A brand that sells motion parts online needs a NEMA 34 stepper motor for small CNC routers, mills and retrofits. The buyer bolts it to an axis plate, fits a coupling or pulley and connects a two-phase bipolar driver. The axis must hold its position while powered and move in exact steps without feedback.

Most motors travel singly by parcel. Returns come from leads torn loose in the box, crossed wires and shafts that bind after a knock. A tug on the leads must not reach their joints inside. The machines stand indoors in dust, without coolant spray.

The maker is a motor firm with presses, winding, machining, grinding and varnishing. Its suppliers cover all common casting, forging, sintering, extrusion, sheet metal, plastics, rubber, electronics, plating and standard parts.

| Item | Target or limit |
|---|---|
| Volume | 20,000 a year |
| Full step | 1.8° |
| Holding torque | 8.5 N·m at 4.0 A a phase |
| Running torque | 6 N·m slow, 2.3 N·m at 600 rpm |
| Supply | chopper driver, 24 to 80 V DC |
| Hub load | 75 N radial, 22.5 mm from the mounting face; 15 N axial, inward |
| Frame | 86 mm square; lead exit and label up to 5 mm proud |
| Length behind mounting face | 125 mm at most |
| Mass | 4.2 kg at most |
| Winding temperature rise | 80 K at most, on a machine plate |
| Dust protection | IP40 |
| Machine plate | Ø73 mm locating bore, 2 mm deep; four M6 bolts on a 70 mm square, Ø12 mm clear behind each |
| Customer's hub | bore 14 H7, keyway 4 JS9, reaching 35 mm from the plate |
| Leads | about 300 mm, to a keyed four-way connector, 3.96 mm pitch |
| Works cost | €30 at most |

# The design

**What the axis asks for**

The hard requirement is 8.5 N·m inside an 86 mm frame. Next come 200 exact steps a turn and heat that must leave through the machine plate. The hub load is mild. Its 75 N acts 33.5 mm ahead of the front bearing's centre, and the bearing centres are 92 mm apart. The front bearing therefore carries 75 × 125.5 / 92 = 102 N and the rear one 27 N.

**Getting 200 steps and the torque**

1. *Hybrid motor, direct drive.* A claw-pole motor would need 100 magnet poles round a 51.8 mm rotor, each only 1.6 mm wide, and most of their flux would leak to the next pole. A smaller geared motor adds backlash and cost. In a hybrid, an axial magnet makes one toothed core north and the next south, half a tooth pitch apart. Fifty teeth and two phases give 360 / (50 × 4) = 1.8°.

2. *Two magnets, four cores.* The rotor has four cores of 17 mm and two NdFeB rings, 49 × 21 × 3 mm. Each ring should supply about 1.3 mWb. One ring for the whole rotor would have to supply 2.6 mWb, but its 1,539 mm² gives only 2.0 mWb even at a full 1.3 T. Like poles meet in the middle, so no spacer is needed there.

3. *An air gap of 0.1 mm.* The stator bore is 52 mm and the rotor 51.8 mm. The bore is honed and the rotor ground as stacks. This gap decides how the bearings are held.

4. *Eight poles, 33 turns each.* At 4.0 A that is 132 ampere-turns a pole, for which I estimate about 9 N·m holding. More turns would cost speed. At 600 rpm the current alternates at 500 Hz, and about 13 mH a phase, back-EMF aside, limits it to 80 / 41 = 2.0 A, or 65 ampere-turns. Fifty turns would have about 30 mH and reach only 43.

**Using the whole 86 mm**

5. *The stator stack is the outer wall.* Between slot floor and frame side there are 5 mm of iron. A 3 mm aluminium housing would leave 2 mm for the flux. The exposed stack also passes its heat straight to the bells and the air. It is painted black against rust.

6. *Electrical steel M400-50A, 0.5 mm, from one progressive die.* Each rotor sheet is blanked from a stator sheet's bore. A motor needs 160 stator sheets and 136 rotor sheets, so the rotor costs no extra strip. The cost aim decides this. Half-sheared pegs lock the sheets. Each stack's end sheet has openings for its neighbour's pegs and none of its own, so stacks part in the die. Three slots 0.06 mm narrower than the pegs hold it.

7. *Aluminium bells, die-cast.* At 20,000 of each a year the dies pay, and milling from bar would waste most of the metal. The pieces add up to 3.9 kg with the sheets counted as solid. Iron bells would add about 0.45 kg and take that sum past the 4.2 kg limit.

8. *Four M4 × 100 screws clamp bell, stack and bell.* They enter 6.7 mm of thread at the rear. Holding torque on their 45 mm radius is 189 N. At a friction of 0.1, that needs 473 N of clamp a screw. The heads lie 1.1 mm below the mounting face.

**Keeping the rotor off the stator**

9. *Each bell centres directly in the stator bore.* Its bearing boss ends in a spigot of 51.970 to 51.995 mm, turned in one chucking with the bearing seat of 35.000 to 35.025 mm. Worst play at seat and spigot lets the rotor shift 0.0125 + 0.015 = 0.0275 mm, before the tolerances of bore and outer ring, run-out and the bearing's own clearance. Locating on the frame's outside would add the error between frame and bore.

10. *A wave washer takes up the length.* The stack varies by ±0.5 mm. Two fixed bearings would either rattle or bind. The washer behind the rear bearing gives 100 N nominal, or about 65 to 135 N over that range. The hub's 15 N cannot unseat the rotor.

11. *Stainless 303 shaft.* A magnetic shaft would short the magnets. At the keyway an 11.5 mm circle of metal remains, where 8.5 N·m gives 28 MPa of shear. The bearings are shielded 6202s, whose usual rating of over 7 kN leaves ample room.

**Winding, leads and the parcel**

12. *Coils wound in place.* The wire is 1.0 mm copper. Four coils in series hold 4 × 33 × 0.21 = 27.7 m, or 0.61 Ω. Both phases together lose 2 × 4² × 0.6 = 19 W. Polyester liners, glass-filled nylon end insulators and laminate wedges keep the wire off the iron, and class B varnish fixes it.

13. *A ring board joins the sixteen coil ends.* Hand-spliced and sleeved joints take longer and invite crossed phases. The board's two copper faces carry one phase each.

14. *Strain relief before the solder.* A nylon tie lashes the four leads to a tongue of the board and bears on the insulator's rim. The rubber grommet's slot is 1.7 mm high for 2 mm leads, so it grips them too. The plug is keyed against crossed wires.

**How the pieces are made**

- Bells: die-cast aluminium A380, turned and drilled; the rear one is tapped.
- Laminations: stamped and interlocked.
- Shaft: turned, knurled, keyway milled, journals and output end ground.
- End insulators: moulded PA6-GF30.
- Slot liners: die-cut PET film, folded hot.
- Slot wedges: sawn from bevelled phenolic strip.
- Connection board: two-layer FR4, routed.
- Grommet: moulded nitrile rubber.
- Label: die-cut PET.
- Bought: bearings, magnets, key, wave washer, shim, screws, spring washers, tie and plug.

**Order of assembly and service**

1. Stack the stator, hone its bore and paint it. Fit liners and insulators, wind the coils and push in the wedges.
2. Solder the leads to the board and tie them down. Fit the board, solder the tails, test, varnish and bake. Fit the grommet.
3. Press the cores on the shaft from the rear, gluing in the magnets, up to its collar, in a fixture that indexes the teeth. Grind, clean and magnetise the rotor, then press on the bearings.
4. Put the rotor into the front bell. Hold the shaft between centres and slide the stator over it, chamfered end first; otherwise the magnets would pull the rotor against the bore.
5. Fit the rear bell with shim and wave washer greased in place. Tighten the four screws, then fit key, label and plug.

Bearings can be changed, but only with the same centres and slide, so repairs come back to the factory.

**Check against the brief**

- Volume: not shown yet; the tooling suits 20,000 a year, but the hours for winding, honing and grinding have to be set against the works' capacity.
- Step: met, 1.8°.
- Holding torque: to be tested; estimate about 9 N·m.
- Running torque: to be tested at both speeds.
- Supply: met; 4.0 A through 0.61 Ω needs only 2.4 V at standstill, while 600 rpm needs the upper end of 24 to 80 V.
- Hub load: met; 102 N on the front bearing, plus the magnets' side pull, is far below its rating, and the least preload of 65 N exceeds 15 N.
- Frame: met, 86 mm; the grommet stands 2 mm proud and the label 0.1 mm.
- Length: met, 17 + 80 + 16 = 113 mm.
- Mass: met at 3.65 kg expected, and still met at the 3.9 kg solid sum; to be weighed.
- Temperature rise: to be tested; about 50 K is estimated from 19 W in cold copper and 16 W in iron. Warm copper loses about 23 W, which makes it about 56 K.
- IP40: to be tested. There is no shaft seal. The gap round the shaft is 1 mm a side, with the bearing's shield behind it. The standard's 1 mm wire may just enter as far as the shield. If the test counts that as a failure, a 15.5 mm opening would leave 0.75 mm a side.
- Machine plate: met; pilot Ø73 +0/−0.03 mm and 1.8 mm high, Ø6.5 mm holes on the 70 mm square, with a recess for Ø12 mm behind each.
- Hub: met; 14 h6, 35 mm long, 4 mm key.
- Leads: length and connector met, about 300 mm to a keyed four-way plug of 3.96 mm pitch; the tug, and a knock on the shaft in its parcel, are to be tested.
- Cost: not costed, so the €30 is open until material, bought parts and labour are totalled. The shared strip, die-cast bells and absent housing serve it.

Trade-offs I accept, and what they leave open:

- The 4 mm key is one size below the standard's for this shaft. An unclamped hub with a 5 mm keyway would lose about 8° at each reversal.
- The small air gap makes seats and spigots critical. The tolerances left out of the 0.0275 mm must be added to it, and the sum checked against the gap's 0.1 mm, before release.
- The longest rotor in the shortest stack clears the rear spigot by only 0.2 mm. This stays open: an inward knock can press the wave washer 0.5 mm flatter there, and the rotor would strike. The spigot must lose more than 0.3 mm, or the cores need a closer length tolerance.

design.py (build123d, millimetres) builds the pieces and their assembly, and ends with product, the parts list, where each made piece names the folder of its shop programs. Its other words: bodies: what moves as one, the first standing still; joins: how the copies of a body hold; joints: a tree, each at 0 in the pose drawn; flexible: thin and springy; cables: drawn only; order: each copy with the way it comes from, and how far; show: about six seconds of the product at work; part_of: the larger machine; in_place: wound, tied or threaded where it sits; yearly: how many are made in a year; spec: the ratings, loads, sizes and flows of such a product; drives: what moves each axis; tools: tool points with their payload; tolerances: datums, sizes and fits that matter, by piece. Part 1 of 2:

FILE: design.py
"""A two-phase hybrid stepper motor, NEMA 34, 1.8 degrees a step, 8.5 N m at 4.0 A."""
from math import cos, radians, sin, tan

from build123d import *

# Frame
FRAME = 86
AXIS_HEIGHT = FRAME / 2
FRONT_LENGTH, STACK_LENGTH, REAR_LENGTH = 17, 80, 16
CORNER_RECESS, RECESS_RADIUS, EDGE_RADIUS = 14, 6, 3
TIE_AT, TIE_HOLE = (38, 24), 4.5

# Mounting face, NEMA 34 with the holes on a 70 square
MOUNT_SQUARE, MOUNT_HOLE, MOUNT_CHAMFER = 70, 6.5, 0.5
FLANGE_THICK, FLANGE_RADIUS, EDGE_BREAK = 9.5, 4, 0.8
PILOT_D, PILOT_TOLERANCE, PILOT_HEIGHT = 73, 0.03, 1.8
RELIEF_D, RELIEF_DEPTH = 80, 0.2
DISH_D, DISH_FLOOR_D, DISH_DEPTH = 55, 51.5, 1.3
SHAFT_OPENING = 16
POCKET_WIDTH, POCKET_DEPTH = 9, 4.5

# Inside of both bells
DRAFT_OUT, DRAFT_IN, DRAFT_PIN = 1.2, 2.7, 2
END_WALL, REAR_WALL, CAST_FILLET, LEAD_IN = 2.5, 2, 1, 0.3
ROOM_APOTHEM, ROOM_RADIUS, ROOM_BEVEL = 39.8, 5, 4
BOSS_D, RIB_WIDTH, RIB_REACH = 42.6, 5.8, 27.2
SPIGOT_D, SPIGOT_BAND, SPIGOT_RELIEF = 51.98, (-0.01, 0.015), 0.5
FRONT_SPIGOT, REAR_SPIGOT = 2, 1.4  # the rear one leaves room for long cores in a short stack
SEAT_D, SEAT_BAND, SEAT_RELIEF_D = 35.01, (-0.01, 0.015), 30  # 35 H7
SPARE_DEPTH = 12
REAR_RELIEF_D, REAR_RELIEF_DEPTH = 24, 0.6
THREAD_D, THREAD_PITCH, THREAD_LENGTH, THREAD_RUNOUT_D = 4, 0.7, 10, 5
NOTCH_WIDTH, REBATE_WIDTH, REBATE_AT = 15, 19, 41.3

# Stator laminations. The strip comes fully annealed, with a C5 insulating coat on both faces
SHEET, SHEET_STEEL = 0.5, "electrical steel M400-50A"
STATOR_SHEETS = round(STACK_LENGTH / SHEET)
GROOVE_SPACING, GROOVE_WIDTH, GROOVE_DEPTH = 36, 2.5, 0.3
POLES, POLE_TEETH, POLE_TOOTH_PITCH = 8, 6, 7
BORE_D, TOOTH_TIP, TOOTH_LAND, TOOTH_DEPTH = 52, 1.2, 0.35, 1.3
GAP_FLOOR, GAP_RADIUS = 0.8, 0.25
NECK_WIDTH, NECK_FROM, SLOT_FLOOR, SLOT_RADIUS = 11, 29, 38, 1
DIMPLE_D, DIMPLE_HEIGHT, STATOR_DIMPLE_CIRCLE = 2.5, 0.3, 39.5
DIMPLE_ROOM, GRIP_WIDTH = 3, DIMPLE_D - 0.06  # an end sheet's holes and the length of its slots; the slots' width
STATOR_GRIPS, ROTOR_GRIPS = (0, 3, 5), (0, 2, 3)  # the pegs that an end sheet's slots grip

# Rotor, with laminations that are blanked out of the stator's bore
AIR_GAP = 0.1
ROTOR_D = BORE_D - 2 * AIR_GAP
ROTOR_TEETH, ROTOR_BORE, CORE_SHEETS = 50, 20, 34
ROTOR_DIMPLES, ROTOR_DIMPLE_CIRCLE = 5, 18
CORE_LENGTH = CORE_SHEETS * SHEET
MAGNET_D, MAGNET_BORE, MAGNET_THICK = 49, 21, 3  # the bore clears the knurl's crests
ROTOR_LENGTH = 4 * CORE_LENGTH + 2 * MAGNET_THICK
COLLAR_D, COLLAR_LENGTH = 22, 3.2

# Bearings 6202-2Z and their preload
BEARING_BORE, BEARING_D, BEARING_WIDTH, INNER_RING_D, OUTER_RING_BORE = 15, 35, 11, 21.4, 29
BALL_CIRCLE, BALL_D, SHIELD, RING_GAP = 12.6, 6, 0.5, 0.04
BEARING_SPAN = 81
WAVE_D, WAVE_BORE, WAVE_STRIP, WAVES, WAVE_FITTED, WAVE_PRELOAD = 34.5, 28, 0.5, 3, 1.5, 0.2
SHIM_THICK = 0.5  # a steel seat for the wave washer

# Stations along the shaft, from the mounting face
STACK_FRONT = -FRONT_LENGTH
STACK_REAR = STACK_FRONT - STACK_LENGTH
FRONT_BEARING = STACK_FRONT + (BEARING_SPAN - STACK_LENGTH) / 2
REAR_BEARING = FRONT_BEARING - BEARING_SPAN - BEARING_WIDTH
ROTOR_FRONT = FRONT_BEARING - COLLAR_LENGTH
ROTOR_REAR = ROTOR_FRONT - ROTOR_LENGTH
FRONT_FLOOR, REAR_FLOOR = FRONT_LENGTH - END_WALL, REAR_LENGTH - REAR_WALL
FRONT_SEAT_FLOOR = FRONT_BEARING + BEARING_WIDTH - STACK_FRONT
REAR_SEAT_FLOOR = STACK_REAR - REAR_BEARING + WAVE_FITTED + SHIM_THICK

# Shaft end 14 h6, with this type's 4 x 4 key of DIN 6885 form C. That is one size under the standard's table:
# its hub is bored 14 H7 with a keyway 4 JS9, 1.8 deep, or is a clamping hub.
SHAFT_D, SHAFT_TOLERANCE, SHAFT_OUT, SHAFT_CHAMFER = 14, 0.011, 35, 0.5
KEY_WIDTH, KEY_LENGTH, KEY_SETBACK, KEY_ANGLE = 4, 25, 0.5, 205
KEYWAY_LENGTH = KEY_LENGTH + KEY_SETBACK
KEYWAY_WIDTH, KEYWAY_DEPTH = 3.97, 2.5  # 4 P9, which holds the key tight
CENTRE_D, CENTRE_PILOT, CENTRE_DEPTH = 3.35, 1.6, 3.5
JOURNAL_D, CORE_SEAT_D, UNDERCUT_D, UNDERCUT_WIDTH = 15.01, ROTOR_BORE + 0.04, 14.6, 1.5
JOURNAL_FRONT = FRONT_BEARING + BEARING_WIDTH + 2 * SHAFT_CHAMFER
REAR_SHOULDER = REAR_BEARING + BEARING_WIDTH
SHAFT_REAR = REAR_BEARING - SHAFT_CHAMFER

# Insulation
LINER_THICK, LINER_SHORT, LINER_CUFF = 0.25, 0.25, 2  # the cuff stands out of the stack at each end
LINER_LENGTH = STACK_LENGTH + 2 * LINER_CUFF
WEDGE_WIDTH, WEDGE_THICK, WEDGE_BEVEL, WEDGE_LENGTH, WEDGE_NOSE, WEDGE_PLAY = 6, 1.5, 0.4, 92, 30, 0.1
DECK = LINER_CUFF + 0.25  # the insulator's underside clears the cuffs on a stack that is 0.5 short
SADDLE_WIDTH, SADDLE_THICK, SADDLE_RADIUS = NECK_WIDTH + 2 * LINER_THICK, 1.25, 1.15
FOOT_WIDTH, FOOT_PLAY = 1.3, 0.15
LUG_WIDTH, LUG_FROM, LUG_RADIUS, LUG_DEPTH, LUG_PLAY = 3.2, 38.4, 0.6, 3, 0.03
RIM_INNER, RIM_OUTER, RIM_RADIUS, RIM_HEIGHT = 37.65, 39, 8, 9.3
MOULD_DRAFT, MOULD_FILLET = 0.5, 0.35
CHEEK_FACE, CHEEK_BACK, CHEEK_FLAT, CHEEK_TIP = 29.1, 27.7, 6.8, 26.7
POST_FROM, FINGER_WIDTH = 36, 1.3
PIN_CIRCLE, PIN_D, PIN_HEIGHT, PIN_CHAMFER = 39.6, 1.8, 2.6, 0.4

# Winding
WIRE_D, ENAMELLED_D, WIRE_PITCH, FIRST_ROW = 1, 1.04, 1.06, 29.65
LAYER_TURNS = (7, 6, 7, 6, 7)  # 33 turns: 0.61 ohm and about 13 mH a phase
LAYER_PITCH, CROSSING_PITCH = 0.93, 1.12  # where the layers nest, and where they cross
FIRST_LAYER = (SADDLE_WIDTH + WIRE_PITCH) / 2
START_TAIL = (FIRST_ROW - WIRE_PITCH, -FIRST_LAYER)
FINISH_TAIL = (FIRST_ROW + LAYER_TURNS[0] * WIRE_PITCH, 12.4)
TAIL_HEIGHT, TAIL_RADIUS, TAIL_BEND = 11, 1.5, 45

# Connection board and leads
BOARD_APOTHEM, BOARD_RADIUS, BOARD_BORE, BOARD_THICK = 38.8, 4, 55, 1
TAIL_HOLE, PIN_HOLE = 1.3, 2  # the pins have less play than the bared tails
LEAD_D, LEAD_PITCH, LEAD_PAD_AT = 2, 3, 30.8
LEAD_PAD, LEAD_STAGGER = (3.2, 2.2), 0.3  # the leads are soldered flat on top, so that nothing stands out over the coil below
LEAD_PLACES = (1.5, 0.5, -0.5, -1.5)  # A+, A-, B-, B+
STRAP_WIDTH, STRAP_THICK, STRAP_HEAD, STRAP_PLAY = 2.5, 1, (4.6, 4.2, 3.6), 0.4
TONGUE_WIDTH, NOTCH_RADIUS = 10, 0.5
LEAD_LEVEL = RIM_HEIGHT + BOARD_THICK + LEAD_D / 2
GROMMET_INNER, GROMMET_LIP, GROMMET_OVERLAP, GROMMET_SQUEEZE = 39.1, 2, 1.5, 0.3
LEAD_SPAN = (LEAD_PLACES[0] - LEAD_PLACES[-1]) * LEAD_D  # the leads lie side by side in tie and grommet
STRAP_AT = RIM_INNER - STRAP_WIDTH / 2
PLUG_SIZE, PLUG_PITCH, PLUG_AT = (15.8, 13.5, 6.5), 3.96, (-72, 75)
LOOP_AT = 165  # the leads are about 300 long

# Tie screws to GB/T 823, on spring washers to GB/T 859
SCREW_LENGTH, SCREW_THREAD, HEAD_D, HEAD_HEIGHT = 100, 38, 7, 2.6
WASHER_BORE, WASHER_D, WASHER_THICK = 4.1, 6.5, 0.8

LABEL_SIZE, LABEL_RADIUS, LABEL_THICK, LABEL_AT = (28, 33), 2.5, 0.1, -59


def turned(point, degrees):
    """A point of the cross-section, turned about the shaft."""
    c, s = cos(radians(degrees)), sin(radians(degrees))
    return (point[0] * c - point[1] * s, point[0] * s + point[1] * c)


def slope(degrees):
    return tan(radians(degrees))


POLE_ANGLES = [k * 360 / POLES for k in range(POLES)]
HALF_POLE = 180 / POLES
TIE_POINTS = [turned(TIE_AT, 90 * k) for k in range(4)]
MIRRORED_TIE_POINTS = [(x, -y) for x, y in TIE_POINTS]
FRONT_TIES, REAR_TIES = MIRRORED_TIE_POINTS, TIE_POINTS  # each bell is drawn with z outward from the stack
MOUNT_POINTS = [turned((MOUNT_SQUARE / 2, MOUNT_SQUARE / 2), 90 * k) for k in range(4)]
SHOE_BACK = turned((NECK_FROM, NECK_WIDTH / 2), -HALF_POLE)[0]  # the shoes' backs lie square to the slot, as a seat for its wedge
PIN_POINTS = [turned((PIN_CIRCLE, 0), angle + HALF_POLE) for angle in POLE_ANGLES]
START_POINTS = [turned(START_TAIL, angle) for angle in POLE_ANGLES]
FINISH_POINTS = [turned(FINISH_TAIL, angle) for angle in POLE_ANGLES]
LEAD_POINTS = [(LEAD_PAD_AT - place * LEAD_STAGGER, place * LEAD_PITCH) for place in LEAD_PLACES]
STATOR_DIMPLE_POINTS = [turned((STATOR_DIMPLE_CIRCLE, 0), angle) for angle in POLE_ANGLES]
ROTOR_DIMPLE_POINTS = [turned((ROTOR_DIMPLE_CIRCLE, 0), k * 360 / ROTOR_DIMPLES) for k in range(ROTOR_DIMPLES)]
STATOR_GAP_ANGLES = [angle + (k + 1 - POLE_TEETH / 2) * POLE_TOOTH_PITCH for angle in POLE_ANGLES for k in range(POLE_TEETH - 1)]
ROTOR_PITCH = 360 / ROTOR_TEETH
ROTOR_GAP_ANGLES = [k * ROTOR_PITCH for k in range(ROTOR_TEETH)]
UPRIGHT = (Align.CENTER, Align.CENTER, Align.MIN)


# ---------------------------------------------------------------- outlines

def frame_corners():
    """Corners (x, y, radius) of the square frame with its four recesses."""
    side, step = FRAME / 2, FRAME / 2 - CORNER_RECESS
    quarter = [(side, step, EDGE_RADIUS), (step, step, RECESS_RADIUS), (step, side, EDGE_RADIUS)]
    return [(*turned((x, y), 90 * k), radius) for k in range(4) for x, y, radius in quarter]


def stator_corners():
    """The frame, with two shallow guide grooves in its top and two in its bottom."""
    side, floor = FRAME / 2, FRAME / 2 - GROOVE_DEPTH
    groove = [(GROOVE_WIDTH / 2, side, 0), (GROOVE_WIDTH / 2 - GROOVE_DEPTH, floor, 0),
              (GROOVE_DEPTH - GROOVE_WIDTH / 2, floor, 0), (-GROOVE_WIDTH / 2, side, 0)]
    top = [(way * GROOVE_SPACING / 2 + x, y, radius) for way in (1, -1) for x, y, radius in groove]
    half = frame_corners()[:3] + top + frame_corners()[3:6]
    return half + [(-x, -y, radius) for x, y, radius in half]


def slot_corners():
    """One winding slot about the x axis, from its mouth round to its mouth."""
    last_tooth = (POLE_TEETH - 1) / 2 * POLE_TOOTH_PITCH
    lean = radians(HALF_POLE - last_tooth)
    shoe_tip = (SHOE_BACK - TOOTH_TIP / 2 * sin(lean)) / cos(lean)
    flank = [(*turned((BORE_D / 2 - 1, TOOTH_TIP / 2), last_tooth), 0),
             (*turned((shoe_tip, TOOTH_TIP / 2), last_tooth), GAP_RADIUS),
             (NECK_FROM, NECK_WIDTH / 2, SLOT_RADIUS), (SLOT_FLOOR, NECK_WIDTH / 2, SLOT_RADIUS)]
    lower = [(*turned((u, t), -HALF_POLE), radius) for u, t, radius in flank]
    apex = (SLOT_FLOOR / cos(radians(HALF_POLE)), 0, SLOT_RADIUS)
    return lower + [apex] + [(x, -y, radius) for x, y, radius in reversed(lower)]


def gap_corners(diameter, pitch, way, past=1):
    """The gap between two teeth, about the x axis, from past their tips; way is 1 in a bore and -1 on a rim."""
    tip = diameter / 2
    half = (radians(pitch) * tip - TOOTH_TIP) / 2
    lower = [(tip - way * past, -half, 0), (tip + way * TOOTH_LAND, -half, 0), (tip + way * TOOTH_DEPTH, -GAP_FLOOR / 2, GAP_RADIUS)]
    return (lower + [(x, -y, radius) for x, y, radius in reversed(lower)])[::way]


def outline(corners):
    """A sketch through corners (x, y, radius)."""
    with BuildSketch() as sketch:
        Polygon(*[(x, y) for x, y, _ in corners], align=None)
        for size in sorted({radius for _, _, radius in corners if radius}):
            spots = [Vector(x, y) for x, y, radius in corners if radius == size]
            fillet([v for v in sketch.vertices() if any((Vector(v) - spot).length < 1e-4 for spot in spots)], size)
    return sketch.sketch


def octagon(apothem, radius):
    return outline([(*turned((apothem / cos(radians(HALF_POLE)), 0), angle + HALF_POLE), radius) for angle in POLE_ANGLES])


# ---------------------------------------------------------------- bells

def coil_room(floor, bevel):
    """The hollow of a bell, which takes the coil ends. In the front bell a bevel leaves metal under the screw pockets."""
    with BuildPart() as room:
        extrude(octagon(ROOM_APOTHEM, ROOM_RADIUS), floor, taper=DRAFT_IN)
        if bevel:
            chamfer(room.edges().group_by(Axis.Z)[-1], bevel)
        else:
            fillet(room.edges().group_by(Axis.Z)[-1], CAST_FILLET)
    return room.part


def bearing_boss(floor, spigot_height, stock=0):
    """A boss with one rib under each pole, standing on a bell's floor; the ribs' tips become the spigot."""
    with BuildPart() as boss:
        with BuildSketch(Plane.XY.offset(floor)) as foot:
            Circle(RIB_REACH)
            with BuildSketch(mode=Mode.PRIVATE) as spokes:
                Circle(BOSS_D / 2)
                with PolarLocations(RIB_REACH, POLES):
                    Rectangle(RIB_REACH, RIB_WIDTH)
            add(spokes.sketch, mode=Mode.INTERSECT)
            fillet(foot.vertices().filter_by(lambda v: abs(v.Y) > 1e-6), 1.2 * CAST_FILLET)
        extrude(amount=-(floor + spigot_height + stock), taper=DRAFT_IN)
    return boss.part


def tapered_pin(diameter, length, draft=DRAFT_PIN):
    """A core pin standing on z = 0."""
    with BuildPart() as pin:
        Cone(diameter / 2, diameter / 2 - length * slope(draft), length, align=UPRIGHT)
    return pin.part


def hollowed(block, floor, spigot_height, spare_points, bevel=0, stock=0):
    """A bell's block with its coil room, its ribbed boss and a cored pocket at each spare screw place."""
    with BuildPart() as bell:
        add(block)
        add(coil_room(floor, bevel), mode=Mode.SUBTRACT)
        add(bearing_boss(floor, spigot_height, stock))
        roots = [e for e in bell.edges().filter_by_position(Axis.Z, floor - 0.01, floor + 0.01)
                 if Vector((e @ 0.5).X, (e @ 0.5).Y).length < RIB_REACH + 0.01]
        fillet(roots, 0.8 * CAST_FILLET)
        with Locations(*spare_points):
            add(tapered_pin(TIE_HOLE, SPARE_DEPTH), mode=Mode.SUBTRACT)
    return bell.part


def front_block():
    """Flange and neck, drafted from the mounting face."""
    with BuildPart() as block:
        with BuildSketch(Plane.XY.offset(FRONT_LENGTH)):
            RectangleRounded(FRAME, FRAME, FLANGE_RADIUS)
        extrude(amount=-FLANGE_THICK, taper=DRAFT_OUT)
        fillet(block.edges().group_by(Axis.Z)[0], EDGE_BREAK)
        with BuildSketch(Plane.XY.offset(FRONT_LENGTH)):
            add(outline(frame_corners()))
        extrude(amount=-FRONT_LENGTH, taper=DRAFT_OUT)
    return block.part


def screw_pockets():
    """Four pockets for the screw heads, open to the flange's edge."""
    with BuildPart() as pockets:
        with BuildSketch(Plane.XY.offset(FRONT_LENGTH)):
            for k, point in enumerate(FRONT_TIES):
                with Locations(Location(point, -90 * k)):
                    with Locations((POCKET_WIDTH / 2, 0)):
                        SlotCenterToCenter(POCKET_WIDTH, POCKET_WIDTH)
        extrude(amount=-POCKET_DEPTH, taper=DRAFT_IN + 1)
        fillet(pockets.edges().group_by(Axis.Z)[0], 0.5 * CAST_FILLET)
    return pockets.part


def pilot_dish():
    """The shallow recess inside the pilot ring."""
    top = FRONT_LENGTH + PILOT_HEIGHT
    with BuildPart() as dish:
        with Locations((0, 0, top - DISH_DEPTH)):
            Cone(DISH_FLOOR_D / 2, DISH_D / 2, DISH_DEPTH, align=UPRIGHT)
        fillet(dish.edges().group_by(Axis.Z)[0], 2 * CAST_FILLET)
    return dish.part


def seat_and_spigot(seat_floor, spigot_height):
    """What the lathe takes from a boss: the bearing seat and the spigot, each with a lead-in."""
    tip, seat, spigot, outside = -spigot_height, SEAT_D / 2, SPIGOT_D / 2, RIB_REACH + 1
    with BuildPart() as cuts:
        with BuildSketch(Plane.XZ):
            Polygon((0, tip), (seat + 2 * LEAD_IN, tip), (seat, tip + 2 * LEAD_IN), (seat, seat_floor), (0, seat_floor), align=None)
            Polygon((spigot - LEAD_IN, tip), (outside, tip), (outside, SPIGOT_RELIEF), (spigot, SPIGOT_RELIEF), (spigot, tip + LEAD_IN), align=None)
        revolve(axis=Axis.Z)
    return cuts.part


def front_relief():
    """Under the front bearing: it clears the inner ring and the shield."""
    with BuildPart() as relief:
        with Locations((0, 0, FRONT_SEAT_FLOOR - 1)):
            add(tapered_pin(SEAT_RELIEF_D, FRONT_FLOOR - FRONT_SEAT_FLOOR + 1, 2 * DRAFT_IN))
        fillet(relief.edges().group_by(Axis.Z)[-1], CAST_FILLET)
    return relief.part


def make_front_bell():
    face, top = FRONT_LENGTH, FRONT_LENGTH + PILOT_HEIGHT
    with BuildPart() as bell:
        add(hollowed(front_block(), FRONT_FLOOR, FRONT_SPIGOT, REAR_TIES, ROOM_BEVEL))
        with BuildSketch(Plane.XZ):
            Polygon((0, face), (PILOT_D / 2, face), (PILOT_D / 2, top - LEAD_IN), (PILOT_D / 2 - LEAD_IN, top), (0, top), align=None)
        revolve(axis=Axis.Z)
        with BuildSketch(Plane.XZ):  # relief at the pilot's root
            Polygon((PILOT_D / 2, face - RELIEF_DEPTH), (RELIEF_D / 2, face), (PILOT_D / 2, face), align=None)
        revolve(axis=Axis.Z, mode=Mode.SUBTRACT)
        add(pilot_dish(), mode=Mode.SUBTRACT)
        add(screw_pockets(), mode=Mode.SUBTRACT)
        add(seat_and_spigot(FRONT_SEAT_FLOOR, FRONT_SPIGOT), mode=Mode.SUBTRACT)
        add(front_relief(), mode=Mode.SUBTRACT)
        with Locations((0, 0, face)):
            Cylinder(SHAFT_OPENING / 2, 2 * face, mode=Mode.SUBTRACT)
            with Locations(*MOUNT_POINTS):
                CounterSinkHole(MOUNT_HOLE / 2, MOUNT_HOLE / 2 + MOUNT_CHAMFER, counter_sink_angle=90)
            with Locations(*FRONT_TIES):
                Hole(TIE_HOLE / 2)
    return bell.part


def rear_block():
    """The frame's outline, drafted from the stack face."""
    with BuildPart() as block:
        extrude(outline(frame_corners()), REAR_LENGTH, taper=DRAFT_OUT)
        fillet(block.edges().group_by(Axis.Z)[-1], EDGE_BREAK)
    return block.part


def lead_notch(more=0):
    """The rebated notch in the rear bell's far wall."""
    inner, outer, notch, rebate = ROOM_APOTHEM - 4, FRAME / 2 + 2, NOTCH_WIDTH / 2 + more, REBATE_WIDTH / 2 + more
    lower = [(inner, -rebate, 0), (REBATE_AT + more, -rebate, CAST_FILLET), (REBATE_AT + more, -notch, CAST_FILLET / 2), (outer, -notch, 0)]
    with BuildPart() as notch:
        extrude(outline(lower + [(x, -y, radius) for x, y, radius in reversed(lower)]), REAR_FLOOR, taper=DRAFT_IN)
    return notch.part


def make_rear_bell():
    with BuildPart() as bell:
        add(hollowed(rear_block(), REAR_FLOOR, REAR_SPIGOT, FRONT_TIES))
        add(lead_notch(), mode=Mode.SUBTRACT)
        add(seat_and_spigot(REAR_SEAT_FLOOR, REAR_SPIGOT), mode=Mode.SUBTRACT)
        with Locations((0, 0, REAR_SEAT_FLOOR)):  # the boring tool runs out in this
            add(tapered_pin(REAR_RELIEF_D, REAR_RELIEF_DEPTH, 45), mode=Mode.SUBTRACT)
        with Locations(*[Pos(x, y, REAR_LENGTH) * Rot(X=180) for x, y in REAR_TIES]):  # the tap runs out in these
            add(tapered_pin(THREAD_RUNOUT_D, REAR_LENGTH - THREAD_LENGTH), mode=Mode.SUBTRACT)
        with Locations(*REAR_TIES):  # M4
            Cylinder(THREAD_D / 2, THREAD_LENGTH, align=UPRIGHT, mode=Mode.SUBTRACT)
    return bell.part


# ---------------------------------------------------------------- laminations

def stator_section():
    with BuildSketch() as section:
        add(outline(stator_corners()))
        Circle(BORE_D / 2, mode=Mode.SUBTRACT)
        with PolarLocations(0, POLES, start_angle=HALF_POLE):
            add(outline(slot_corners()), mode=Mode.SUBTRACT)
        with Locations(*[Rot(Z=angle) for angle in STATOR_GAP_ANGLES]):
            add(outline(gap_corners(BORE_D, POLE_TOOTH_PITCH, 1)), mode=Mode.SUBTRACT)
        with Locations(*TIE_POINTS, *MIRRORED_TIE_POINTS):
            Circle(TIE_HOLE / 2, mode=Mode.SUBTRACT)
    return section.sketch


def rotor_section():
    with BuildSketch() as section:
        Circle(ROTOR_D / 2)
        Circle(ROTOR_BORE / 2, mode=Mode.SUBTRACT)
        with PolarLocations(0, ROTOR_TEETH):
            add(outline(gap_corners(ROTOR_D, ROTOR_PITCH, -1)), mode=Mode.SUBTRACT)
    return section.sketch


def lamination(section, dimple_points):
    """One sheet. Its half-sheared pegs lock into the next."""
    with BuildPart() as sheet:
        extrude(section, SHEET)
        with Locations(*dimple_points):
            Cylinder(DIMPLE_D / 2, DIMPLE_HEIGHT, align=UPRIGHT, mode=Mode.SUBTRACT)
            with Locations((0, 0, SHEET)):
                Cylinder(DIMPLE_D / 2, DIMPLE_HEIGHT, align=UPRIGHT)
    return sheet.part


def end_lamination(section, dimple_points, grips):
    """A stack's last sheet. Three radial slots grip their pegs by the flanks and centre it; the other pegs stand free in holes."""
    with BuildPart() as sheet:
        extrude(section, SHEET)
        with BuildSketch():
            for k, point in enumerate(dimple_points):
                with Locations(point):
                    if k in grips:
                        SlotOverall(DIMPLE_ROOM, GRIP_WIDTH, rotation=k * 360 / len(dimple_points))
                    else:
                        Circle(DIMPLE_ROOM / 2)
        extrude(amount=SHEET, mode=Mode.SUBTRACT)
    return sheet.part


def make_stator_lamination():
    return lamination(stator_section(), STATOR_DIMPLE_POINTS)


def make_stator_end_lamination():
    """Its teeth are chamfered, to lead the rotor and the front spigot into the bore"""
    with BuildPart() as sheet:
        add(end_lamination(stator_section(), STATOR_DIMPLE_POINTS, STATOR_GRIPS))
        with Locations((0, 0, SHEET - LEAD_IN)):
            Cone(BORE_D / 2, BORE_D / 2 + LEAD_IN, LEAD_IN, align=UPRIGHT, mode=Mode.SUBTRACT)
    return sheet.part


def make_rotor_lamination():
    return lamination(rotor_section(), ROTOR_DIMPLE_POINTS)


def make_rotor_end_lamination():
    return end_lamination(rotor_section(), ROTOR_DIMPLE_POINTS, ROTOR_GRIPS)


# ---------------------------------------------------------------- shaft and what turns with it

def shaft_profile():
    """Radius and station of each corner, from the tip to the rear end. The collar stops the front bearing on one side
    and the cores on the other; the core seat's end stops the rear bearing."""
    shaft, journal, collar, seat, undercut = SHAFT_D / 2, JOURNAL_D / 2, COLLAR_D / 2, CORE_SEAT_D / 2, UNDERCUT_D / 2
    return [(shaft - SHAFT_CHAMFER, SHAFT_OUT), (shaft, SHAFT_OUT - SHAFT_CHAMFER),
            (shaft, JOURNAL_FRONT), (journal, JOURNAL_FRONT - 2 * SHAFT_CHAMFER),
            (journal, FRONT_BEARING + UNDERCUT_WIDTH), (undercut, FRONT_BEARING + UNDERCUT_WIDTH), (undercut, FRONT_BEARING),
            (collar - SHAFT_CHAMFER, FRONT_BEARING), (collar, FRONT_BEARING - SHAFT_CHAMFER), (collar, ROTOR_FRONT), (seat, ROTOR_FRONT),
            (seat, REAR_SHOULDER + 2 * SHAFT_CHAMFER), (seat - LEAD_IN, REAR_SHOULDER),
            (undercut, REAR_SHOULDER), (undercut, REAR_SHOULDER - UNDERCUT_WIDTH), (journal, REAR_SHOULDER - UNDERCUT_WIDTH),
            (journal, SHAFT_REAR + SHAFT_CHAMFER), (journal - SHAFT_CHAMFER, SHAFT_REAR)]


def key_outline(width, length):
    """A key of form C, seen from its top: one end round, one square. x runs along the shaft."""
    start, half = SHAFT_OUT - KEYWAY_LENGTH, width / 2
    with BuildSketch() as key:
        with Locations((start + half, 0)):
            Circle(half)
            Rectangle(length - half, width, align=(Align.MIN, Align.CENTER))
    return key.sketch


KEYWAY_FLOOR = Plane(origin=(SHAFT_D / 2 - KEYWAY_DEPTH, 0, 0), x_dir=(0, 0, 1), z_dir=(1, 0, 0))


def make_shaft():
    """Both ends have a centre hole to DIN 332 A. The straight knurl under the cores is drawn plain"""
    cone = (CENTRE_D - CENTRE_PILOT) / 2 / slope(30)
    centre = [(CENTRE_D / 2, 0), (CENTRE_PILOT / 2, cone), (CENTRE_PILOT / 2, CENTRE_DEPTH), (0, CENTRE_DEPTH + CENTRE_PILOT / 2 * slope(31))]
    with BuildPart() as shaft:
        with BuildSketch(Plane.XZ):
            Polygon(*[(r, SHAFT_OUT - depth) for r, depth in reversed(centre)], *shaft_profile(),
                    *[(r, SHAFT_REAR + depth) for r, depth in centre], align=None)
        revolve(axis=Axis.Z)
        with BuildSketch(KEYWAY_FLOOR):
            add(key_outline(KEYWAY_WIDTH, KEYWAY_LENGTH))
        extrude(amount=KEY_WIDTH, mode=Mode.SUBTRACT)
    return shaft.part


def make_key():
    with BuildPart() as key:
        with BuildSketch(KEYWAY_FLOOR):
            add(key_outline(KEY_WIDTH, KEY_LENGTH))
        extrude(amount=KEY_WIDTH)
        chamfer(key.faces().sort_by(Axis.X)[-1].edges(), LEAD_IN)
    return key.part


def ring(outside, bore, thick, edge=0):
    with BuildPart() as part:
        with BuildSketch():
            Circle(outside / 2)
            Circle(bore / 2, mode=Mode.SUBTRACT)
        extrude(amount=thick)
        if edge:
            chamfer(part.edges().filter_by(GeomType.CIRCLE), edge)
    return part.part


def make_magnet():
    return ring(MAGNET_D, MAGNET_BORE, MAGNET_THICK, edge=0.2)


def raceway():
    with BuildPart() as track:
        with Locations((0, 0, BEARING_WIDTH / 2)):
            Torus(BALL_CIRCLE, (BALL_D + RING_GAP) / 2)
    return track.part


def make_inner_ring():
    with BuildPart() as inner:
        add(ring(INNER_RING_D, BEARING_BORE, BEARING_WIDTH, edge=LEAD_IN))
        add(raceway(), mode=Mode.SUBTRACT)
    return inner.part


def make_outer_ring():
    """With its two shields; its balls and their cage are drawn as one ring"""
    with BuildPart() as outer:
        add(ring(BEARING_D, OUTER_RING_BORE, BEARING_WIDTH, edge=LEAD_IN))
        with Locations((0, 0, BEARING_WIDTH / 2)):
            Torus(BALL_CIRCLE, BALL_D / 2)
        with Locations((0, 0, SHIELD), (0, 0, BEARING_WIDTH - 2 * SHIELD)):
            add(ring(OUTER_RING_BORE + 1, INNER_RING_D + 4 * RING_GAP, SHIELD))
    return outer.part


def make_wave_washer():
    """Three waves press the rotor forward, with 65 to 135 N over the stack's +-0.5.
    They stand 2.9 high when free, and are drawn only a little higher than their room"""
    swing = (WAVE_FITTED + WAVE_PRELOAD - WAVE_STRIP) / 2
    with BuildPart() as washer:
        for half in (0, 180):
            edges = [Edge.make_spline([Vector(*turned((d / 2, 0), angle), swing * (1 - cos(radians(WAVES * angle))))
                                       for angle in range(half, half + 181, 10)]) for d in (WAVE_BORE, WAVE_D)]
            add(Solid.extrude(Face.make_surface_from_curves(*edges), (0, 0, WAVE_STRIP)))
    return washer.part


def make_shim():
    return ring(WAVE_D, WAVE_BORE, SHIM_THICK)


# ---------------------------------------------------------------- insulation and winding

def make_end_insulator():
    """A rim with a saddle over each pole's end. It stands on feet between the liners' cuffs, and a lug in each slot locates it.
    Cheeks hold the turns, grooves hold the tails, and posts with pins carry the board."""
    with BuildPart() as insulator:
        with BuildSketch(Plane.XY.offset(DECK)):
            add(octagon(RIM_OUTER, RIM_RADIUS))
        extrude(amount=RIM_HEIGHT - DECK, taper=MOULD_DRAFT)
        with BuildSketch(Plane.XY.offset(RIM_HEIGHT)):
            add(octagon(RIM_INNER + (RIM_HEIGHT - DECK) * slope(MOULD_DRAFT), 1))
        extrude(amount=DECK - RIM_HEIGHT, taper=MOULD_DRAFT, mode=Mode.SUBTRACT)
        with PolarLocations(0, POLES):
            add(saddle())
        with PolarLocations(0, POLES, start_angle=HALF_POLE):
            add(corner_post())
    return insulator.part


def cheek_corners():
    """The cheek reaches from wedge to wedge. The start tail lies in its groove, and the turns close over it."""
    def end(u):
        return u * slope(HALF_POLE) - (WEDGE_WIDTH / 2 + WEDGE_PLAY) / cos(radians(HALF_POLE))

    half = [(CHEEK_FACE, end(CHEEK_FACE), MOULD_FILLET), (CHEEK_TIP, end(CHEEK_TIP), MOULD_FILLET), (CHEEK_BACK, CHEEK_FLAT / 2, 0)]
    floor, near, far = START_TAIL[0] - WIRE_PITCH / 2, START_TAIL[1] + WIRE_PITCH / 2, START_TAIL[1] - WIRE_PITCH / 2
    groove = [(CHEEK_FACE, far, 0), (floor, far, MOULD_FILLET), (floor, near, MOULD_FILLET), (CHEEK_FACE, near, 0)]
    return half + [(x, -y, radius) for x, y, radius in reversed(half)] + groove


def wall_from_deck(corners, height):
    """A drafted wall that stands on the insulator's parting plane, or hangs from it."""
    deck = Plane.XY.offset(DECK)
    with BuildPart() as wall:
        with BuildSketch(deck):
            add(outline(corners))
        extrude(amount=height)
        draft(wall.faces() - wall.faces().filter_by(Plane.XY), deck, MOULD_DRAFT if height > 0 else -MOULD_DRAFT)
    return wall.part


def saddle():
    """What covers one pole's end, and the finger behind which its finish tail is hooked."""
    start, end, side = (CHEEK_BACK + CHEEK_FACE) / 2, (RIM_INNER + RIM_OUTER) / 2, FINISH_TAIL[1] - WIRE_PITCH / 2
    finger = [(POST_FROM, side - FINGER_WIDTH, MOULD_FILLET), (end, side - FINGER_WIDTH, 0), (end, side, 0), (POST_FROM, side, MOULD_FILLET)]
    with BuildPart() as part:
        with BuildSketch(Plane.YZ.offset(start)) as bridge:
            with Locations((0, DECK)):
                Rectangle(SADDLE_WIDTH, SADDLE_THICK, align=(Align.CENTER, Align.MIN))
            fillet(bridge.vertices().group_by(Axis.Y)[-1], SADDLE_RADIUS)
        extrude(amount=end - start)
        for corners in (cheek_corners(), finger):
            add(wall_from_deck(corners, RIM_HEIGHT - DECK))
        with BuildSketch(Plane.XY.offset(DECK)):
            with Locations(*[((start + end) / 2, way * ((NECK_WIDTH - FOOT_WIDTH) / 2 - FOOT_PLAY)) for way in (1, -1)]):
                SlotOverall(end - start, FOOT_WIDTH)
        extrude(amount=-DECK, taper=4 * MOULD_DRAFT)
    return part.part


def corner_post():
    """It fills a corner of the rim. Its lug enters the slot inside the liner; its pin enters the board before the tails do."""
    side, wall, floor = FINISH_TAIL[1] + WIRE_PITCH / 2, (RIM_INNER + RIM_OUTER) / 2, SLOT_FLOOR - LINER_THICK - LUG_PLAY
    post = [(*turned((POST_FROM, side), -HALF_POLE), MOULD_FILLET), (*turned((wall, side), -HALF_POLE), 0), (*turned((wall, side + 2), -HALF_POLE), 0)]
    apex = floor / cos(radians(HALF_POLE))
    lug = [(LUG_FROM, -LUG_WIDTH / 2, LUG_RADIUS), (apex - LUG_WIDTH / 2 * slope(HALF_POLE), -LUG_WIDTH / 2, LUG_RADIUS)]
    with BuildPart() as part:
        add(wall_from_deck(post + [(x, -y, radius) for x, y, radius in reversed(post)], RIM_HEIGHT - DECK))
        add(wall_from_deck(lug + [(apex, 0, SLOT_RADIUS)] + [(x, -y, radius) for x, y, radius in reversed(lug)], -DECK - LUG_DEPTH))
        chamfer(part.edges().group_by(Axis.Z)[0], LEAD_IN)
        with Locations((PIN_CIRCLE, 0, RIM_HEIGHT)):
            add(tapered_pin(PIN_D, PIN_HEIGHT, MOULD_DRAFT))
        chamfer(part.edges().group_by(Axis.Z)[-1], PIN_CHAMFER)
    return part.part


def liner_corners():
    """The liner's outer face: it follows the slot from the back of one shoe to the back of the next."""
    points = [Vector(x, y) for x, y, _ in slot_corners()[1:-1]]
    for end, inner in ((0, 1), (-1, -2)):
        points[end] += (points[inner] - points[end]).normalized() * LINER_SHORT
    return points


def make_slot_liner():
    with BuildPart() as liner:
        with BuildSketch():
            with BuildLine() as fold:
                FilletPolyline(*liner_corners(), radius=SLOT_RADIUS)
                offset(amount=LINER_THICK, side=Side.LEFT)
            make_face()
        extrude(amount=LINER_LENGTH)
    return liner.part


def wedge_corners():
    """The wedge's section. Its bevels carry on the faces of the cheeks to either side."""
    half = [(0, -WEDGE_WIDTH / 2), (WEDGE_THICK - WEDGE_BEVEL, -WEDGE_WIDTH / 2), (WEDGE_THICK, WEDGE_BEVEL / slope(HALF_POLE) - WEDGE_WIDTH / 2)]
    return half + [(x, -y) for x, y in reversed(half)]


def make_slot_wedge():
    """It closes a slot's mouth, between the liner's lips and the outer turns. Its nose is cut on a slant."""
    with BuildPart() as wedge:
        with BuildSketch():
            Polygon(*wedge_corners(), align=None)
        extrude(amount=WEDGE_LENGTH)
        split(bisect_by=Plane.XY.rotated((0, -WEDGE_NOSE, 0)))
    return wedge.part


def coil_legs():
    """Each straight leg of the wire in winding order: (distance from the shaft, side offset, layer).
    Each layer lies half a row off, in the grooves of the one below."""
    legs, row = [], 0
    for layer, turns in enumerate(LAYER_TURNS):
        side = FIRST_LAYER + layer * LAYER_PITCH
        for _ in range(turns):
            legs.append((FIRST_ROW + row * WIRE_PITCH, -side, layer))
            row += -1 if layer % 2 else 1
            legs.append((FIRST_ROW + row * WIRE_PITCH, side, layer))
        row -= 0.5
    return legs


def tail_step(start, end, up):
    """Two opposite bends that step a tail sideways, between its groove and the turns."""
    corners, upright = (Vector(start), Vector(end)), Vector(0, 0, up)
    slant, setback = (corners[1] - corners[0]).normalized(), TAIL_RADIUS * slope(TAIL_BEND / 2)
    return [(corner - heading * setback, heading, corner + new_heading * setback, new_heading, TAIL_RADIUS)
            for corner, heading, new_heading in zip(corners, (upright, slant), (slant, upright))]


def coil_bends():
    """Each bend from tail to tail, as (start, heading, end, new heading, radius); z = 0 is the stack's rear face.
    The wire moves on one row in the two front bends of each turn, where the layers cross, and climbs a layer at the rear."""
    legs, crown, across = coil_legs(), DECK + SADDLE_THICK + WIRE_PITCH / 2, Vector(0, 1, 0)
    step_in = DECK + TAIL_RADIUS * slope(TAIL_BEND / 2)
    bends = tail_step((*START_TAIL, step_in + WIRE_PITCH / slope(TAIL_BEND)), (*legs[0][:2], step_in), -1)
    for k, ((row, side, layer), (next_row, next_side, next_layer)) in enumerate(zip(legs, legs[1:])):
        top = layer if layer % 2 else next_layer  # a climbing turn crosses at the height of the odd layer
        way, level = (1, crown + top * LAYER_PITCH) if k % 2 else (-1, -STACK_LENGTH - crown - top * CROSSING_PITCH)
        first, second = (SADDLE_RADIUS + WIRE_PITCH / 2 + min(own, top) * LAYER_PITCH for own in (layer, next_layer))
        outward, middle = Vector(0, 0, way), next_row if next_layer > top else (row + next_row) / 2
        bends += [(Vector(row, side, level - way * first), outward, Vector(middle, side - way * first, level), -across * way, first),
                  (Vector(middle, next_side + way * second, level), -across * way, Vector(next_row, next_side, level - way * second), -outward, second)]
    step_out = (FINISH_TAIL[1] - legs[-1][1]) / slope(TAIL_BEND)
    return bends + tail_step((*legs[-1][:2], DECK / 2 - step_out), (*FINISH_TAIL, DECK / 2), 1)


COIL_START, COIL_FINISH = Vector(*START_TAIL, TAIL_HEIGHT), Vector(*FINISH_TAIL, TAIL_HEIGHT)


def make_coil():
    """One wire from tail to tail: its section is extruded along each straight and lofted round each bend."""
    def section(centre, heading):
        return Wire.make_circle(ENAMELLED_D / 2, Plane(origin=centre, x_dir=Vector(1, 0, 0) - heading * heading.X, z_dir=heading))

    def straight(start, end):
        return Face.extrude(section(start, (end - start).normalized()).edge(), end - start)

    skin, here = [Face(section(COIL_START, Vector(0, 0, -1)))], COIL_START
    for start, heading, end, new_heading, radius in coil_bends():
        axis = heading.cross(new_heading).normalized()
        toward, shift = axis.cross(heading), axis * (end - start).dot(axis)
        turns = [radians(heading.get_angle(new_heading) * k / 4) for k in range(5)]
        sections = [section(start + (heading * sin(t) + toward * (1 - cos(t))) * radius + shift * (k / 4), heading * cos(t) + toward * sin(t)) for k, t in enumerate(turns)]
        skin += [straight(here, start), *Shell.make_loft(sections).faces()]
        here = end
    skin += [straight(here, COIL_FINISH), Face(section(COIL_FINISH, Vector(0, 0, 1)))]
    with BuildPart() as coil:
        add(Solid(Shell(skin)))
    return coil.part


def board_outline():
    """Two notches, for the tie's strap and for its head, leave a tongue under the leads."""
    with BuildSketch() as board:
        add(octagon(BOARD_APOTHEM, BOARD_RADIUS))
        for way, length, width in ((1, STRAP_WIDTH, STRAP_THICK), (-1, STRAP_HEAD[0], STRAP_HEAD[1] + STRAP_PLAY)):
            with Locations((STRAP_AT - (length + STRAP_PLAY) / 2, way * (TONGUE_WIDTH + width + STRAP_PLAY) / 2)):
                RectangleRounded(2 * length, width + STRAP_PLAY, NOTCH_RADIUS, align=(Align.MIN, Align.CENTER), mode=Mode.SUBTRACT)
    return board.sketch


def make_connection_board():
    with BuildPart() as board:
        extrude(board_outline(), BOARD_THICK)
        Hole(BOARD_BORE / 2)
        for points, size in ((START_POINTS + FINISH_POINTS, TAIL_HOLE), (PIN_POINTS, PIN_HOLE)):
            with Locations(*points):
                Hole(size / 2)
    return board.part


# ---------------------------------------------------------------- lead exit

def lead_slot(end):
    with BuildPart() as slot:
        with BuildSketch(Plane.YZ.offset(GROMMET_INNER)):
            with Locations((0, LEAD_LEVEL)):
                SlotCenterToCenter(LEAD_SPAN, LEAD_D - GROMMET_SQUEEZE)
        extrude(amount=end - GROMMET_INNER)
    return slot.part


def make_grommet():
    """Wedged into the rear bell's notch; its slot is narrower than the four leads, and grips them."""
    wall = FRAME / 2
    with BuildPart() as grommet:
        add(lead_notch(GROMMET_SQUEEZE))
        split(bisect_by=Plane.YZ.offset(GROMMET_INNER), keep=Keep.TOP)
        split(bisect_by=Plane.YZ.offset(wall), keep=Keep.BOTTOM)
        with BuildSketch():
            with Locations((wall, 0)):
                lip = Rectangle(GROMMET_LIP, REBATE_WIDTH, align=(Align.MIN, Align.CENTER))
            fillet(lip.vertices().group_by(Axis.X)[-1], 1)
        extrude(amount=REAR_FLOOR + GROMMET_OVERLAP)
        add(lead_slot(wall + GROMMET_LIP), mode=Mode.SUBTRACT)
    return grommet.part


def make_lead_tie():
    """Drawn tight round the board's tongue, it lashes the leads down in one flat row.
    Under the board it bears on the insulator's rim, so that a pull does not reach the solder."""
    half = [(TONGUE_WIDTH / 2, 0, 0), (TONGUE_WIDTH / 2, BOARD_THICK, 0), (LEAD_SPAN / 2 + LEAD_D / 4, BOARD_THICK + LEAD_D, LEAD_D / 2)]
    inside = outline(half + [(-x, y, radius) for x, y, radius in reversed(half)])
    with BuildPart() as tie:
        with BuildSketch(Plane.YZ):
            add(inside)
            offset(amount=STRAP_THICK)
            add(inside, mode=Mode.SUBTRACT)
        extrude(amount=STRAP_WIDTH / 2, both=True)
        with Locations((0, -(TONGUE_WIDTH + STRAP_PLAY) / 2, STRAP_PLAY / 4)):
            Box(*STRAP_HEAD, align=(Align.CENTER, Align.MAX, Align.MIN))
    return tie.part


def make_plug():
    """JST VHR-4N, keyed by its latch. The leads enter at y = 0; the contacts are not drawn"""
    width, length, height = PLUG_SIZE
    with BuildPart() as plug:
        Box(width, length, height, align=(Align.CENTER, Align.MAX, Align.MIN))
        with BuildSketch(Plane.YZ):
            Polygon((-length, height + 1.5), (-8, height + 1.5), (-8, height), (-6, height), (-6, height + 1.5),
                    (-1, height + 2.5), (-1, height + 3.7), (-length, height + 2.7), align=None)
        extrude(amount=PLUG_PITCH, both=True)
        for y, size in ((0, LEAD_D + 0.6), (-length, 1.4)):
            with Locations(*[(place * PLUG_PITCH, y, height / 2) for place in LEAD_PLACES]):
                Box(size, 8, size, mode=Mode.SUBTRACT)
    return plug.part


# ---------------------------------------------------------------- fasteners and label

def make_tie_screw():
    with BuildPart() as screw:
        with BuildSketch(Plane.XZ):
            with BuildLine():
                Polyline((0, HEAD_HEIGHT), (0, 0), (HEAD_D / 2, 0), (HEAD_D / 2, HEAD_HEIGHT / 2))
                TangentArc((0, HEAD_HEIGHT), (HEAD_D / 2, HEAD_HEIGHT / 2), tangent=(1, 0))
            make_face()
        revolve(axis=Axis.Z)
        with BuildSketch(Plane.XZ):  # cross recess H2
            Polygon((-0.7, 0.4), (0.7, 0.4), (2.1, HEAD_HEIGHT), (-2.1, HEAD_HEIGHT), align=None)
        blade = extrude(amount=0.45, both=True, mode=Mode.SUBTRACT)
        add(blade, rotation=(0, 0, 90), mode=Mode.SUBTRACT)
        Cylinder(THREAD_D / 2, SCREW_LENGTH, align=(Align.CENTER, Align.CENTER, Align.MAX))
        chamfer(screw.edges().group_by(Axis.Z)[0], 0.45)
    return screw.part


def make_spring_washer():
    with BuildPart() as washer:
        add(ring(WASHER_D, WASHER_BORE, WASHER_THICK))
        Box(WASHER_D, 0.4, 3 * WASHER_THICK, align=(Align.MIN, Align.CENTER, Align.CENTER), mode=Mode.SUBTRACT)
    return washer.part


def make_label():
    with BuildPart() as label:
        with BuildSketch():
            RectangleRounded(*LABEL_SIZE, LABEL_RADIUS)
        extrude(amount=LABEL_THICK)
    return label.part


# ---------------------------------------------------------------- assembly

def forward(station, angle=0):
    """A place on the motor's axis, with the piece's z toward the shaft's tip."""
    return Location(Plane(origin=(station, 0, AXIS_HEIGHT), x_dir=(0, 1, 0), z_dir=(1, 0, 0))) * Rot(Z=angle)


def rearward(station, angle=0):
    return Location(Plane(origin=(station, 0, AXIS_HEIGHT), x_dir=(0, 1, 0), z_dir=(-1, 0, 0))) * Rot(Z=angle)

# Rear station and tooth offset of each core: south, north, north, south
MODULE = 2 * CORE_LENGTH + MAGNET_THICK
CORES = [(ROTOR_REAR, 0), (ROTOR_REAR + MODULE - CORE_LENGTH, ROTOR_PITCH / 2), (ROTOR_REAR + MODULE, ROTOR_PITCH / 2), (ROTOR_FRONT - CORE_LENGTH, 0)]
MAGNETS = [ROTOR_REAR + CORE_LENGTH + k * MODULE for k in range(2)]
WEDGE_REAR = STACK_REAR - (WEDGE_LENGTH - STACK_LENGTH) / 2

if __name__ == "__main__":
    stator_sheet, stator_end = make_stator_lamination(), make_stator_end_lamination()
    rotor_sheet, rotor_end = make_rotor_lamination(), make_rotor_end_lamination()
    insulator, liner, wedge, coil = make_end_insulator(), make_slot_liner(), make_slot_wedge(), make_coil()
    magnet, inner_ring, outer_ring = make_magnet(), make_inner_ring(), make_outer_ring()
    screw, washer = make_tie_screw(), make_spring_washer()
    assembly = Compound(children=[
        forward(STACK_FRONT) * make_front_bell(),  # Front bell-1
        rearward(STACK_REAR) * make_rear_bell(),  # Rear bell-1
        *[forward(STACK_REAR + k * SHEET) * stator_sheet for k in range(STATOR_SHEETS - 1)],  # Stator lamination
        forward(STACK_FRONT - SHEET) * stator_end,  # Stator end lamination-1
        *[forward(STACK_REAR - LINER_CUFF, angle + HALF_POLE) * liner for angle in POLE_ANGLES],  # Slot liner
        *[forward(WEDGE_REAR, angle + HALF_POLE) * Pos(SHOE_BACK + LINER_THICK, 0) * wedge for angle in POLE_ANGLES],  # Slot wedge
        forward(STACK_FRONT) * insulator,  # End insulator-1
        rearward(STACK_REAR) * insulator,  # End insulator-2
        *[rearward(STACK_REAR, angle) * coil for angle in POLE_ANGLES],  # Coil
        rearward(STACK_REAR - RIM_HEIGHT) * make_connection_board(),  # Connection board-1
        rearward(STACK_REAR - RIM_HEIGHT) * Pos(STRAP_AT, 0) * make_lead_tie(),  # Lead tie-1
        rearward(STACK_REAR) * make_grommet(),  # Grommet-1
        Pos(*PLUG_AT) * make_plug(),  # Plug-1
        forward(0, KEY_ANGLE) * make_shaft(),  # Shaft-1
        forward(0, KEY_ANGLE) * make_key(),  # Key-1
        *[forward(start + k * SHEET, angle) * rotor_sheet for start, angle in CORES for k in range(CORE_SHEETS - 1)],  # Rotor lamination
        *[forward(start + CORE_LENGTH - SHEET, angle) * rotor_end for start, angle in CORES],  # Rotor end lamination
        *[forward(station) * magnet for station in MAGNETS],  # Magnet
        *[forward(station) * inner_ring for station in (FRONT_BEARING, REAR_BEARING)],  # Bearing inner ring
        *[forward(station) * outer_ring for station in (FRONT_BEARING, REAR_BEARING)],  # Bearing outer ring
        forward(REAR_BEARING - WAVE_FITTED) * make_wave_washer(),  # Wave washer-1
        forward(STACK_REAR - REAR_SEAT_FLOOR) * make_shim(),  # Shim-1
        *[forward(-POCKET_DEPTH) * Pos(*point) * washer for point in FRONT_TIES],  # Spring washer
        *[forward(WASHER_THICK - POCKET_DEPTH) * Pos(*point) * screw for point in FRONT_TIES],  # Tie screw
        Location(Plane.XZ.offset(FRAME / 2)) * Pos(LABEL_AT, AXIS_HEIGHT) * make_label(),  # Label-1
    ])

ALONG, BACK = [1, 0, 0], [-1, 0, 0]


def copies(piece, count, first=1):
    return [f"{piece}-{k}" for k in range(first, first + count)]


def stacking(sheets):
    return [{"put": sheets[:1]}] + [{"put": [sheet], "from": ALONG, "travel": 2} for sheet in sheets[1:]]


def lead(place, colour):
    """From its pad through the tie and the grommet, down to the floor and round to the plug."""
    level, height = STACK_REAR - LEAD_LEVEL, AXIS_HEIGHT - place * LEAD_D
    pad, spread = LEAD_POINTS[LEAD_PLACES.index(place)]
    plug_x, plug_y = PLUG_AT
    bend = (plug_x - level) / 2
    return {"d": LEAD_D, "finish": f"{colour} plastic", "through": [
        ["stator", [level, pad - LEAD_PAD[0] / 4, AXIS_HEIGHT - spread], [0, 1, place / 4]],
        ["stator", [level, STRAP_AT, height], [0, 1, 0]],
        ["stator", [level, FRAME / 2 + GROMMET_LIP + 2, height], [0, 1, 0]],
        ["stator", [level + spread, (FRAME / 2 + LOOP_AT) / 2, AXIS_HEIGHT / 2 - spread / 2], [0, 1, -1]],
        ["stator", [level + spread, LOOP_AT, LEAD_D / 2], [0, 1, 0]],
        ["stator", [level + bend, LOOP_AT + bend - spread, LEAD_D / 2], [1, 0, 0]],
        ["stator", [plug_x - spread, LOOP_AT, LEAD_D / 2], [0, -1, 0]],
        ["stator", [plug_x - place * PLUG_PITCH, plug_y - 3, PLUG_SIZE[2] / 2], [0, -1, 0]]]}


STATOR_STACK = copies("Stator lamination", STATOR_SHEETS - 1) + ["Stator end lamination-1"]
CORE_STACKS = [copies("Rotor lamination", CORE_SHEETS - 1, 1 + k * (CORE_SHEETS - 1)) + [f"Rotor end lamination-{k + 1}"] for k in range(len(CORES))]
ROTOR_SHEETS = [sheet for core in CORE_STACKS for sheet in core]
COILS, LINERS, WEDGES = copies("Coil", POLES), copies("Slot liner", POLES), copies("Slot wedge", POLES)
MIDDLE_SHEET = STATOR_STACK[round((LABEL_AT - STACK_REAR) / SHEET)]

product = {
    "name": "NEMA 34 hybrid stepper motor",
    "yearly": 20000,
    "part_of": "CNC machine",
    "pieces": {
        "Front bell": {"folder": "front_bell", "material": "aluminium A380", "finish": "aluminium"},
        "Rear bell": {"folder": "rear_bell", "material": "aluminium A380", "finish": "aluminium"},
        "Stator lamination": {"folder": "stator_lamination", "material": SHEET_STEEL, "finish": "black paint"},
        "Stator end lamination": {"folder": "stator_end_lamination", "material": SHEET_STEEL, "finish": "black paint"},
        "Rotor lamination": {"folder": "rotor_lamination", "material": SHEET_STEEL, "finish": "steel"},
        "Rotor end lamination": {"folder": "rotor_end_lamination", "material": SHEET_STEEL, "finish": "steel"},
        "Shaft": {"folder": "shaft", "material": "stainless steel 303", "finish": "stainless steel"},
        "End insulator": {"folder": "end_insulator", "material": "PA6-GF30 V0", "finish": "white plastic"},
        "Slot liner": {"folder": "slot_liner", "material": "PET", "finish": "white plastic", "flexible": True},
        "Slot wedge": {"folder": "slot_wedge", "material": "phenolic laminate", "finish": "brown plastic"},
        # A needle winds the enamelled wire onto its pole
        "Coil": {"folder": "coil", "material": "copper", "finish": "copper", "flexible": True},
        "Connection board": {"folder": "connection_board", "material": "FR4", "finish": "green plastic"},
        "Grommet": {"folder": "grommet", "material": "rubber NBR", "finish": "black rubber"},
        "Label": {"folder": "label", "material": "PET", "finish": "white plastic"},
        "Magnet": {"bought": "NdFeB ring magnet N42SH 49 x 21 x 3, for axial magnetising", "material": "neodymium", "finish": "nickel", "grams": 35},
        "Key": {"bought": "parallel key DIN 6885 C 4x4x25", "material": "steel C45", "finish": "steel", "grams": 3},
        "Bearing inner ring": {"bought": "shielded ball bearing 6202-2Z C3", "material": "bearing steel 100Cr6", "finish": "steel", "grams": 13},
        "Bearing outer ring": {"bought": "shielded ball bearing 6202-2Z C3", "material": "bearing steel 100Cr6", "finish": "steel", "grams": 32},
        "Wave washer": {"bought": "wave spring washer 28 x 34.5 x 0.5, free height 2.9, 100 N at 1.5 mm", "material": "spring steel", "finish": "blackened steel", "grams": 1, "flexible": True},
        "Shim": {"bought": "bearing shim ring 28 x 34.5 x 0.5", "material": "steel", "finish": "steel"},
        "Tie screw": {"bought": "cross-recessed small pan head screw GB/T 823 M4x100", "material": "steel", "finish": "zinc steel", "grams": 10,
                      "threads": [{"male": True, "d": THREAD_D, "pitch": THREAD_PITCH, "from": [0, 0, SCREW_THREAD - SCREW_LENGTH], "to": [0, 0, -SCREW_LENGTH]}]},
        "Spring washer": {"bought": "spring lock washer GB/T 859 M4", "material": "spring steel", "finish": "zinc steel"},
        "Lead tie": {"bought": "cable tie 2.5 x 1 x 80, heat-stabilised", "material": "PA6", "finish": "white plastic", "grams": 0.2},
        "Plug": {"bought": "keyed plug JST VHR-4N with crimp contacts, 250 V 10 A", "material": "PA6", "finish": "white plastic", "grams": 2},
    },
    # The magnets pull the rotor to one side through all the play of seats and spigots, so these hold the air gap
    "tolerances": {bell: {"features": [{"at": [0, 0, BEARING_WIDTH / 2], "d": SEAT_D, "size": list(SEAT_BAND)},
                                       {"at": [0, 0, -SPIGOT_RELIEF], "d": SPIGOT_D, "size": list(SPIGOT_BAND)}]}
                   for bell in ("Front bell", "Rear bell")},
    "bodies": {
        "stator": ["Front bell-1"],
        "rotor": ["Shaft-1", "Key-1", *ROTOR_SHEETS, *copies("Magnet", 2), *copies("Bearing inner ring", 2)],
    },
    "joins": [
        *[[sheet, "Shaft-1", "press"] for sheet in ROTOR_SHEETS],
        ["Magnet-1", CORE_STACKS[0][-1], "glue"], ["Magnet-2", CORE_STACKS[2][-1], "glue"],
        ["Key-1", "Shaft-1", "press"],
        *[[ring_name, "Shaft-1", "press"] for ring_name in copies("Bearing inner ring", 2)],
        *[[name, "Connection board-1", "solder"] for name in COILS],
        *[[wedge_name, liner_name, "glue"] for wedge_name, liner_name in zip(WEDGES, LINERS)],  # by the varnish
        ["Label-1", MIDDLE_SHEET, "glue"],
    ],
    "joints": [{"name": "shaft", "type": "hinge", "on": "stator", "moves": "rotor", "at": [0, 0, AXIS_HEIGHT], "axis": ALONG}],
    # 50 teeth and two phases give 200 steps a turn. With 4.0 A in both phases, 132 ampere-turns a pole and 1.3 mWb a magnet hold 9 N m:
    # the rating is 8.5 N m holding, 6 N m running slowly and 2.3 N m at 600 rpm.
    "drives": [{"joint": "shaft", "by": [MIDDLE_SHEET, CORE_STACKS[1][-2]], "rated": 6, "peak": 8.5, "speed": 3600, "brake": False}],
    "tools": [{"on": "Shaft-1", "at": [SHAFT_OUT - KEY_LENGTH / 2, 0, AXIS_HEIGHT], "payload_kg": 7.5}],
    # Supply: the machine's two-phase bipolar chopper, 24 to 80 V DC, 4.0 A a phase, through Plug-1 (10 A) and leads of 0.75 mm2.
    # Phase A: red lead, board J1.1, coils 3, 5, 7, 1 in series with alternating polarity, J1.2, blue lead.
    # Phase B: green lead, board J1.4, coils 8, 6, 4, 2 likewise, J1.3, black lead.
    # There is no brake, encoder, sensor or fan. The machine's stop button cuts the chopper's supply, and its bolts earth the bare flange.
    "cables": [lead(place, colour) for place, colour in zip(LEAD_PLACES, ("red", "blue", "black", "green"))],
